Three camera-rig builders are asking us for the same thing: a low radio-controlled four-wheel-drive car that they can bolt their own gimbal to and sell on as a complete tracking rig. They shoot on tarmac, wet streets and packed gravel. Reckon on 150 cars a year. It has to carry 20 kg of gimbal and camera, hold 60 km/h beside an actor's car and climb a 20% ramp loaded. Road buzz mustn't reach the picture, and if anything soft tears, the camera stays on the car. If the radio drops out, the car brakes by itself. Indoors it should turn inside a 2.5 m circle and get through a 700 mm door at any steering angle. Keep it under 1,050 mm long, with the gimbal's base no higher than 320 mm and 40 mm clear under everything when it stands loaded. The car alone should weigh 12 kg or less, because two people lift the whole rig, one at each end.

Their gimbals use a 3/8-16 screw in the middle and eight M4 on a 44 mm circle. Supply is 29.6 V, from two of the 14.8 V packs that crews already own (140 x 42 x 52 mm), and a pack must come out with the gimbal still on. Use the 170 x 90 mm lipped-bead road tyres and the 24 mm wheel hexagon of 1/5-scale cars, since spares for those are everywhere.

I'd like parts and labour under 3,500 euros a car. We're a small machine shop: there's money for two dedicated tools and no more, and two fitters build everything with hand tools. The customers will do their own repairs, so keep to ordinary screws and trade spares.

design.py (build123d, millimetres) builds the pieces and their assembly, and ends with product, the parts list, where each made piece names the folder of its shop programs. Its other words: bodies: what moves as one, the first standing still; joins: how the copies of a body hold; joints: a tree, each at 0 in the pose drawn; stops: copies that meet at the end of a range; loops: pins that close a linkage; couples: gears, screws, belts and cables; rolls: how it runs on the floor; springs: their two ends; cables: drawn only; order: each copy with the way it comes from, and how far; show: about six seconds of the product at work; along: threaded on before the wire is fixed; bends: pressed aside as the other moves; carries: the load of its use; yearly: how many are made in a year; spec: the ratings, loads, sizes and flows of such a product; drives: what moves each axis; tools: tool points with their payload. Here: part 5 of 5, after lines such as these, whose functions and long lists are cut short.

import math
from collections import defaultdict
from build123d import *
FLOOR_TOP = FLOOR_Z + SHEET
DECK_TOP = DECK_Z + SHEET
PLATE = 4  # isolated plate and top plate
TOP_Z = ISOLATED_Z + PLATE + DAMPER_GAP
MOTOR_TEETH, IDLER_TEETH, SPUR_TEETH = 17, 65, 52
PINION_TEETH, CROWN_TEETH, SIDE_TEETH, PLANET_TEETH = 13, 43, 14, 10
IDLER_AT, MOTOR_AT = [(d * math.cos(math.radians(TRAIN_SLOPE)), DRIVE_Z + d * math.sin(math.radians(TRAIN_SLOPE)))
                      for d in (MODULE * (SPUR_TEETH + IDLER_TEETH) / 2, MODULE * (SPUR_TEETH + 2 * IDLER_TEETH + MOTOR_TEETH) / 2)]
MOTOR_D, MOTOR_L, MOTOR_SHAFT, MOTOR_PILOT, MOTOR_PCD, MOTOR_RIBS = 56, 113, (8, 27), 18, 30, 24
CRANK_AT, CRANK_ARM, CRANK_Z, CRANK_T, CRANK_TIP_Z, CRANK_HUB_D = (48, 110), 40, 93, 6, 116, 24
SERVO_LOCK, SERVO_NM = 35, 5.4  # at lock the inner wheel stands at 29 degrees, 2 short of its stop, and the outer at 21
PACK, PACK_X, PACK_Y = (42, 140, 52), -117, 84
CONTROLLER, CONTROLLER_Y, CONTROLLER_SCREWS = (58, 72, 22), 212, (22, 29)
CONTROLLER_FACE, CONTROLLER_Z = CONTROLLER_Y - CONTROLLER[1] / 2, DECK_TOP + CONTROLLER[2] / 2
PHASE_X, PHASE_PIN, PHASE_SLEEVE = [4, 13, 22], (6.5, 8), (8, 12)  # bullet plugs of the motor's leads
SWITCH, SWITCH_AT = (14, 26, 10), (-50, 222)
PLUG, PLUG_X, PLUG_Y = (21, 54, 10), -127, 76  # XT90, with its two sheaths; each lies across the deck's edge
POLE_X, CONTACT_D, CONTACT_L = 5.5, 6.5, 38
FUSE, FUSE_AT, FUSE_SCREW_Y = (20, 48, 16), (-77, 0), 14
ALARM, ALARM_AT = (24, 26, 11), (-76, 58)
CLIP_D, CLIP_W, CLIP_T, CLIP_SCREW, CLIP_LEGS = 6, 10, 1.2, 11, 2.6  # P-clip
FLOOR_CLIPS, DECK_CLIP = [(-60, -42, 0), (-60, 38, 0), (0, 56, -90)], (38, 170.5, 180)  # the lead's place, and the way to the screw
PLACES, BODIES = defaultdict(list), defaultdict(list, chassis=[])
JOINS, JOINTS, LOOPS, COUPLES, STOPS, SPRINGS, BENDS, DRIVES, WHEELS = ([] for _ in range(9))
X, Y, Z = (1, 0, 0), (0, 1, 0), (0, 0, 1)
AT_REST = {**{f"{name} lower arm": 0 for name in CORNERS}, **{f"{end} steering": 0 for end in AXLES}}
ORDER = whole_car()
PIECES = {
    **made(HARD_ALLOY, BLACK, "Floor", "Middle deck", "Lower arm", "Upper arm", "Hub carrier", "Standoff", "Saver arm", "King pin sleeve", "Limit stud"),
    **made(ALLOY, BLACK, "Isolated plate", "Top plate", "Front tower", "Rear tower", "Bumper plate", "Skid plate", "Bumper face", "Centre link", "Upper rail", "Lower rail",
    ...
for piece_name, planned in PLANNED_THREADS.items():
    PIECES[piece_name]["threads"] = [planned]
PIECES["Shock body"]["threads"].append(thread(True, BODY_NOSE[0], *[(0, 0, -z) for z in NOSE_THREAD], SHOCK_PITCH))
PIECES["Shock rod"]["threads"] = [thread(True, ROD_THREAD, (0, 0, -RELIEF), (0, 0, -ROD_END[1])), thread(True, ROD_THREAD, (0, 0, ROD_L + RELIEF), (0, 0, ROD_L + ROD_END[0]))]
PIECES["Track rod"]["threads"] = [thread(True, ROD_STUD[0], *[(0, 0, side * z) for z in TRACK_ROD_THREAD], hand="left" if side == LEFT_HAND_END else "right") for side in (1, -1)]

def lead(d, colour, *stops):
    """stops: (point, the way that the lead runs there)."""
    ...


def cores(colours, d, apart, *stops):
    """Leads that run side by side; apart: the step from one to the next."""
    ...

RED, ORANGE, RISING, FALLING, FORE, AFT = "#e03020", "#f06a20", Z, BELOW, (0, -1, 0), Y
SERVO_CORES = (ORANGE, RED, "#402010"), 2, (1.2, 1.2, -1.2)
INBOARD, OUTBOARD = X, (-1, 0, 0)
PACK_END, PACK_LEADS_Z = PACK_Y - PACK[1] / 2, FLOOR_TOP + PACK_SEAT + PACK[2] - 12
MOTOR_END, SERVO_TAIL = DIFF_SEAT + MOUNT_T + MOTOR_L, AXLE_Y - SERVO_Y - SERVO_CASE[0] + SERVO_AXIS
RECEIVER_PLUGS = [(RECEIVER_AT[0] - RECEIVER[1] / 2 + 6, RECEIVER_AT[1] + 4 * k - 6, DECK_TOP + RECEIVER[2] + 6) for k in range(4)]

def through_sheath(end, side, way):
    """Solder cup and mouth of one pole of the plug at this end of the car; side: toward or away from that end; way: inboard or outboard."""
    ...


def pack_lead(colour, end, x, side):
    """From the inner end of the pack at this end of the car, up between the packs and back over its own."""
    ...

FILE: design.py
def from_plug(end, side):
    """The car's lead turns up and back over its plug, in the lane between two stations' ropes."""
    cup, (x, y, z) = through_sheath(end, side, -1)
    return [(cup, OUTBOARD), ((x, y, z), OUTBOARD), ((x - 19, y, z + 19), RISING), ((x, y, z + 38), INBOARD)]


def to_fuse(end):
    y = end * (PLUG_Y + POLE_X)
    return lead(6, RED, *from_plug(end, 1), ((-92, y, 194), (1, 0, -0.5)), ((-68, y - end * 8, 160), (0, -end * 0.4, -1)), ((-74, end * 50, 112), (-0.15, -end * 0.3, -1)), (fuse_end(end), (0, -end, 0)))


def fuse_end(end):
    return FUSE_AT[0], FUSE_AT[1] + end * FUSE[1] / 2, FLOOR_TOP + FUSE[2] / 2


def in_clip(clip, z, shift=0):
    return clip[0] + shift, clip[1], z + CLIP_D / 2 + CLIP_T


# Rail 29.6 V, 200 A peak: the two 4S packs in series through their sheathed XT90 plugs, on 8 AWG silicone wire, to the speed controller.
#   A 125 A fuse lies in the link between the packs, ahead of both main leads (84 A at the motor's rated torque; the peak lasts seconds).
#   The controller's button switches the car off, and pulling either plug isolates it. It feeds the motor by three 10 AWG phase leads with bullet plugs,
#   brakes electrically, and runs its own fan. The motor is sensorless.
# Rail 7.4 V, 10 A: the controller's regulator, by its three-core throttle lead and a second supply lead, to the receiver, and from there by one three-core lead to each
#   steering servo (4 A stalled, with its own potentiometer). Without a radio signal the receiver commands the brake.
# Each pack's balance lead feeds its low-voltage alarm.
CABLES = [
    pack_lead("black", -1, 7, 1), pack_lead(RED, -1, -7, -1),
    pack_lead(RED, 1, 14, 1), pack_lead("black", 1, 0, -1),
    to_fuse(-1), to_fuse(1),
    lead(6, RED, *from_plug(-1, -1), ((-86, -PLUG_Y + POLE_X, 200), (1, 0, -0.2)), ((-56, -68, 160), (0, 0, -1)), ((-60, -68, 108), FALLING),
         *[(in_clip(clip, FLOOR_TOP), AFT) for clip in FLOOR_CLIPS[:2]], ((-60, 64, 108), RISING), ((-46, 96, 160), (0.4, 1, 0.6)), ((-22, CONTROLLER_FACE, CONTROLLER_Z), AFT)),
    lead(6, "black", *from_plug(1, -1), ((-70, PLUG_Y, 202), (1, 0.3, 0)), ((-24, 122, 186), (0.4, 1, -0.4)), ((-12, CONTROLLER_FACE, CONTROLLER_Z), AFT)),
    *[lead(5, "black", ((x, CONTROLLER_FACE - PHASE_SLEEVE[1], CONTROLLER_Z), FORE), ((x + 8, 132, 196), (0.3, -1, 0.6)), ((x + 22, 98, 180), (0.2, -0.1, -1)),
           ((x + 26, 116, 148 - 6 * (2 - k)), (0.3, 0.6, -1)), ((MOTOR_AT[0] - MOTOR_D / 2 + 1, MOTOR_END - 6, MOTOR_AT[1] + 6 * (k - 1)), X)) for k, x in enumerate(PHASE_X)],
    *cores(*SERVO_CORES, ((CONTROLLER[0] / 2, 242, CONTROLLER_Z), X), ((40, 242, 180), RISING), ((39, 233, 190), FORE), (RECEIVER_PLUGS[3], FALLING)),
    *cores(("black", RED), 2, (0, 2, 0), ((CONTROLLER[0] / 2, 236, CONTROLLER_Z), X), ((50, 236, 184), RISING), ((45, 227, 197), (-1, -1, 0)), (RECEIVER_PLUGS[2], FALLING)),
    *cores(*SERVO_CORES, ((CRANK_AT[0], -SERVO_TAIL, 100), AFT), ((66, -58, 130), (0.4, 0.2, 1)), ((102, -52, 172), (1, 0.4, 0.5)), ((110, 10, 174), (-0.2, 1, 0)), ((64, 84, 170), (-0.3, 1, -0.1)),
           ((44, 136, 162), (-0.3, 1, 0)), (in_clip(DECK_CLIP, DECK_TOP, 1), AFT), ((41, 194, 174), (0, 0.4, 1)), ((40, 207, 197), AFT), (RECEIVER_PLUGS[1], FALLING)),
    *cores(*SERVO_CORES, ((-CRANK_AT[0], SERVO_TAIL, 100), FORE), ((-34, 62, 90), (1, -0.6, -0.3)), (in_clip(FLOOR_CLIPS[2], FLOOR_TOP), X), ((50, 62, 120), (0.1, 0.1, 1)), ((54, 96, 162), (0, 1, 0.1)),
           ((39, 138, 160), (-0.3, 1, 0)), (in_clip(DECK_CLIP, DECK_TOP, -1), AFT), ((35, 196, 173), (0, 0.3, 1)), ((37, 206, 189), AFT), (RECEIVER_PLUGS[0], FALLING)),
    *cores(("black", RED), 1.5, (0, 1.6, 0), ((-CONTROLLER[0] / 2, SWITCH_AT[1], DECK_TOP + 6), (-1, 0, 0)), ((SWITCH_AT[0] + SWITCH[0] / 2, SWITCH_AT[1], DECK_TOP + 6), (-1, 0, 0))),
    *[core for side in (1, -1) for core in cores((RED, *["white"] * 3, "black"), 1.5, (0, 0, 1.6), ((PACK_X + 12, side * PACK_END, FLOOR_TOP + 26), (0, -side, 0)), ((-96, side * 4, FLOOR_TOP + 26), X),
                                                 ((-86, side * 24, FLOOR_TOP + 22), (0, side, -0.5)), ((ALARM_AT[0] - 8, side * (ALARM_AT[1] - ALARM[1] / 2), FLOOR_TOP + 6), (0, side, 0)))],
]

RATIO = SPUR_TEETH / MOTOR_TEETH * CROWN_TEETH / PINION_TEETH  # 10.1: 75 km/h at 23,700 rpm
WHEEL_TURN = 360 * RATIO
PAYLOAD_KG, PAYLOAD_AT = 20, [0, 0, TOP_Z + PLATE]

product = {
    "name": "Radio-controlled four-wheel-drive gimbal car",
    "yearly": 150,
    "pieces": PIECES,
    "bodies": dict(BODIES),
    "joins": JOINS,
    "joints": JOINTS,
    "stops": STOPS,
    "loops": LOOPS,
    "couples": COUPLES,
    "springs": SPRINGS,
    "bends": BENDS,
    "drives": DRIVES,
    "rolls": {"along": [0, -1, 0], "wheels": WHEELS, "driven_by": WHEELS[0][0]},
    "tools": [{"on": "Top plate-1", "at": PAYLOAD_AT, "payload_kg": PAYLOAD_KG}],
    "carries": [{"on": ["Top plate-1"], "newtons": 9.8 * PAYLOAD_KG}],
    "cables": CABLES,
    "order": ORDER,
    "show": [
        {"move": {**AT_REST, "motor": WHEEL_TURN}, "seconds": 1.5},
        {"move": {**AT_REST, "front steering": SERVO_LOCK, "rear steering": SERVO_LOCK}, "seconds": 0.7},
        {"move": {**AT_REST, "front steering": -SERVO_LOCK, "rear steering": -SERVO_LOCK}, "seconds": 1.2},
        {"move": AT_REST, "seconds": 0.6},
        {"move": {**AT_REST, "motor": 1.5 * WHEEL_TURN, "front left lower arm": -14, "rear right lower arm": -14, "camera deck": -18}, "seconds": 1},
        {"move": {**AT_REST, "motor": 2 * WHEEL_TURN, "camera deck": 0}, "seconds": 1},
    ],
    "spec": {"grams": 12000, "volts": 29.6, "size": [930, 590, 280]},
}
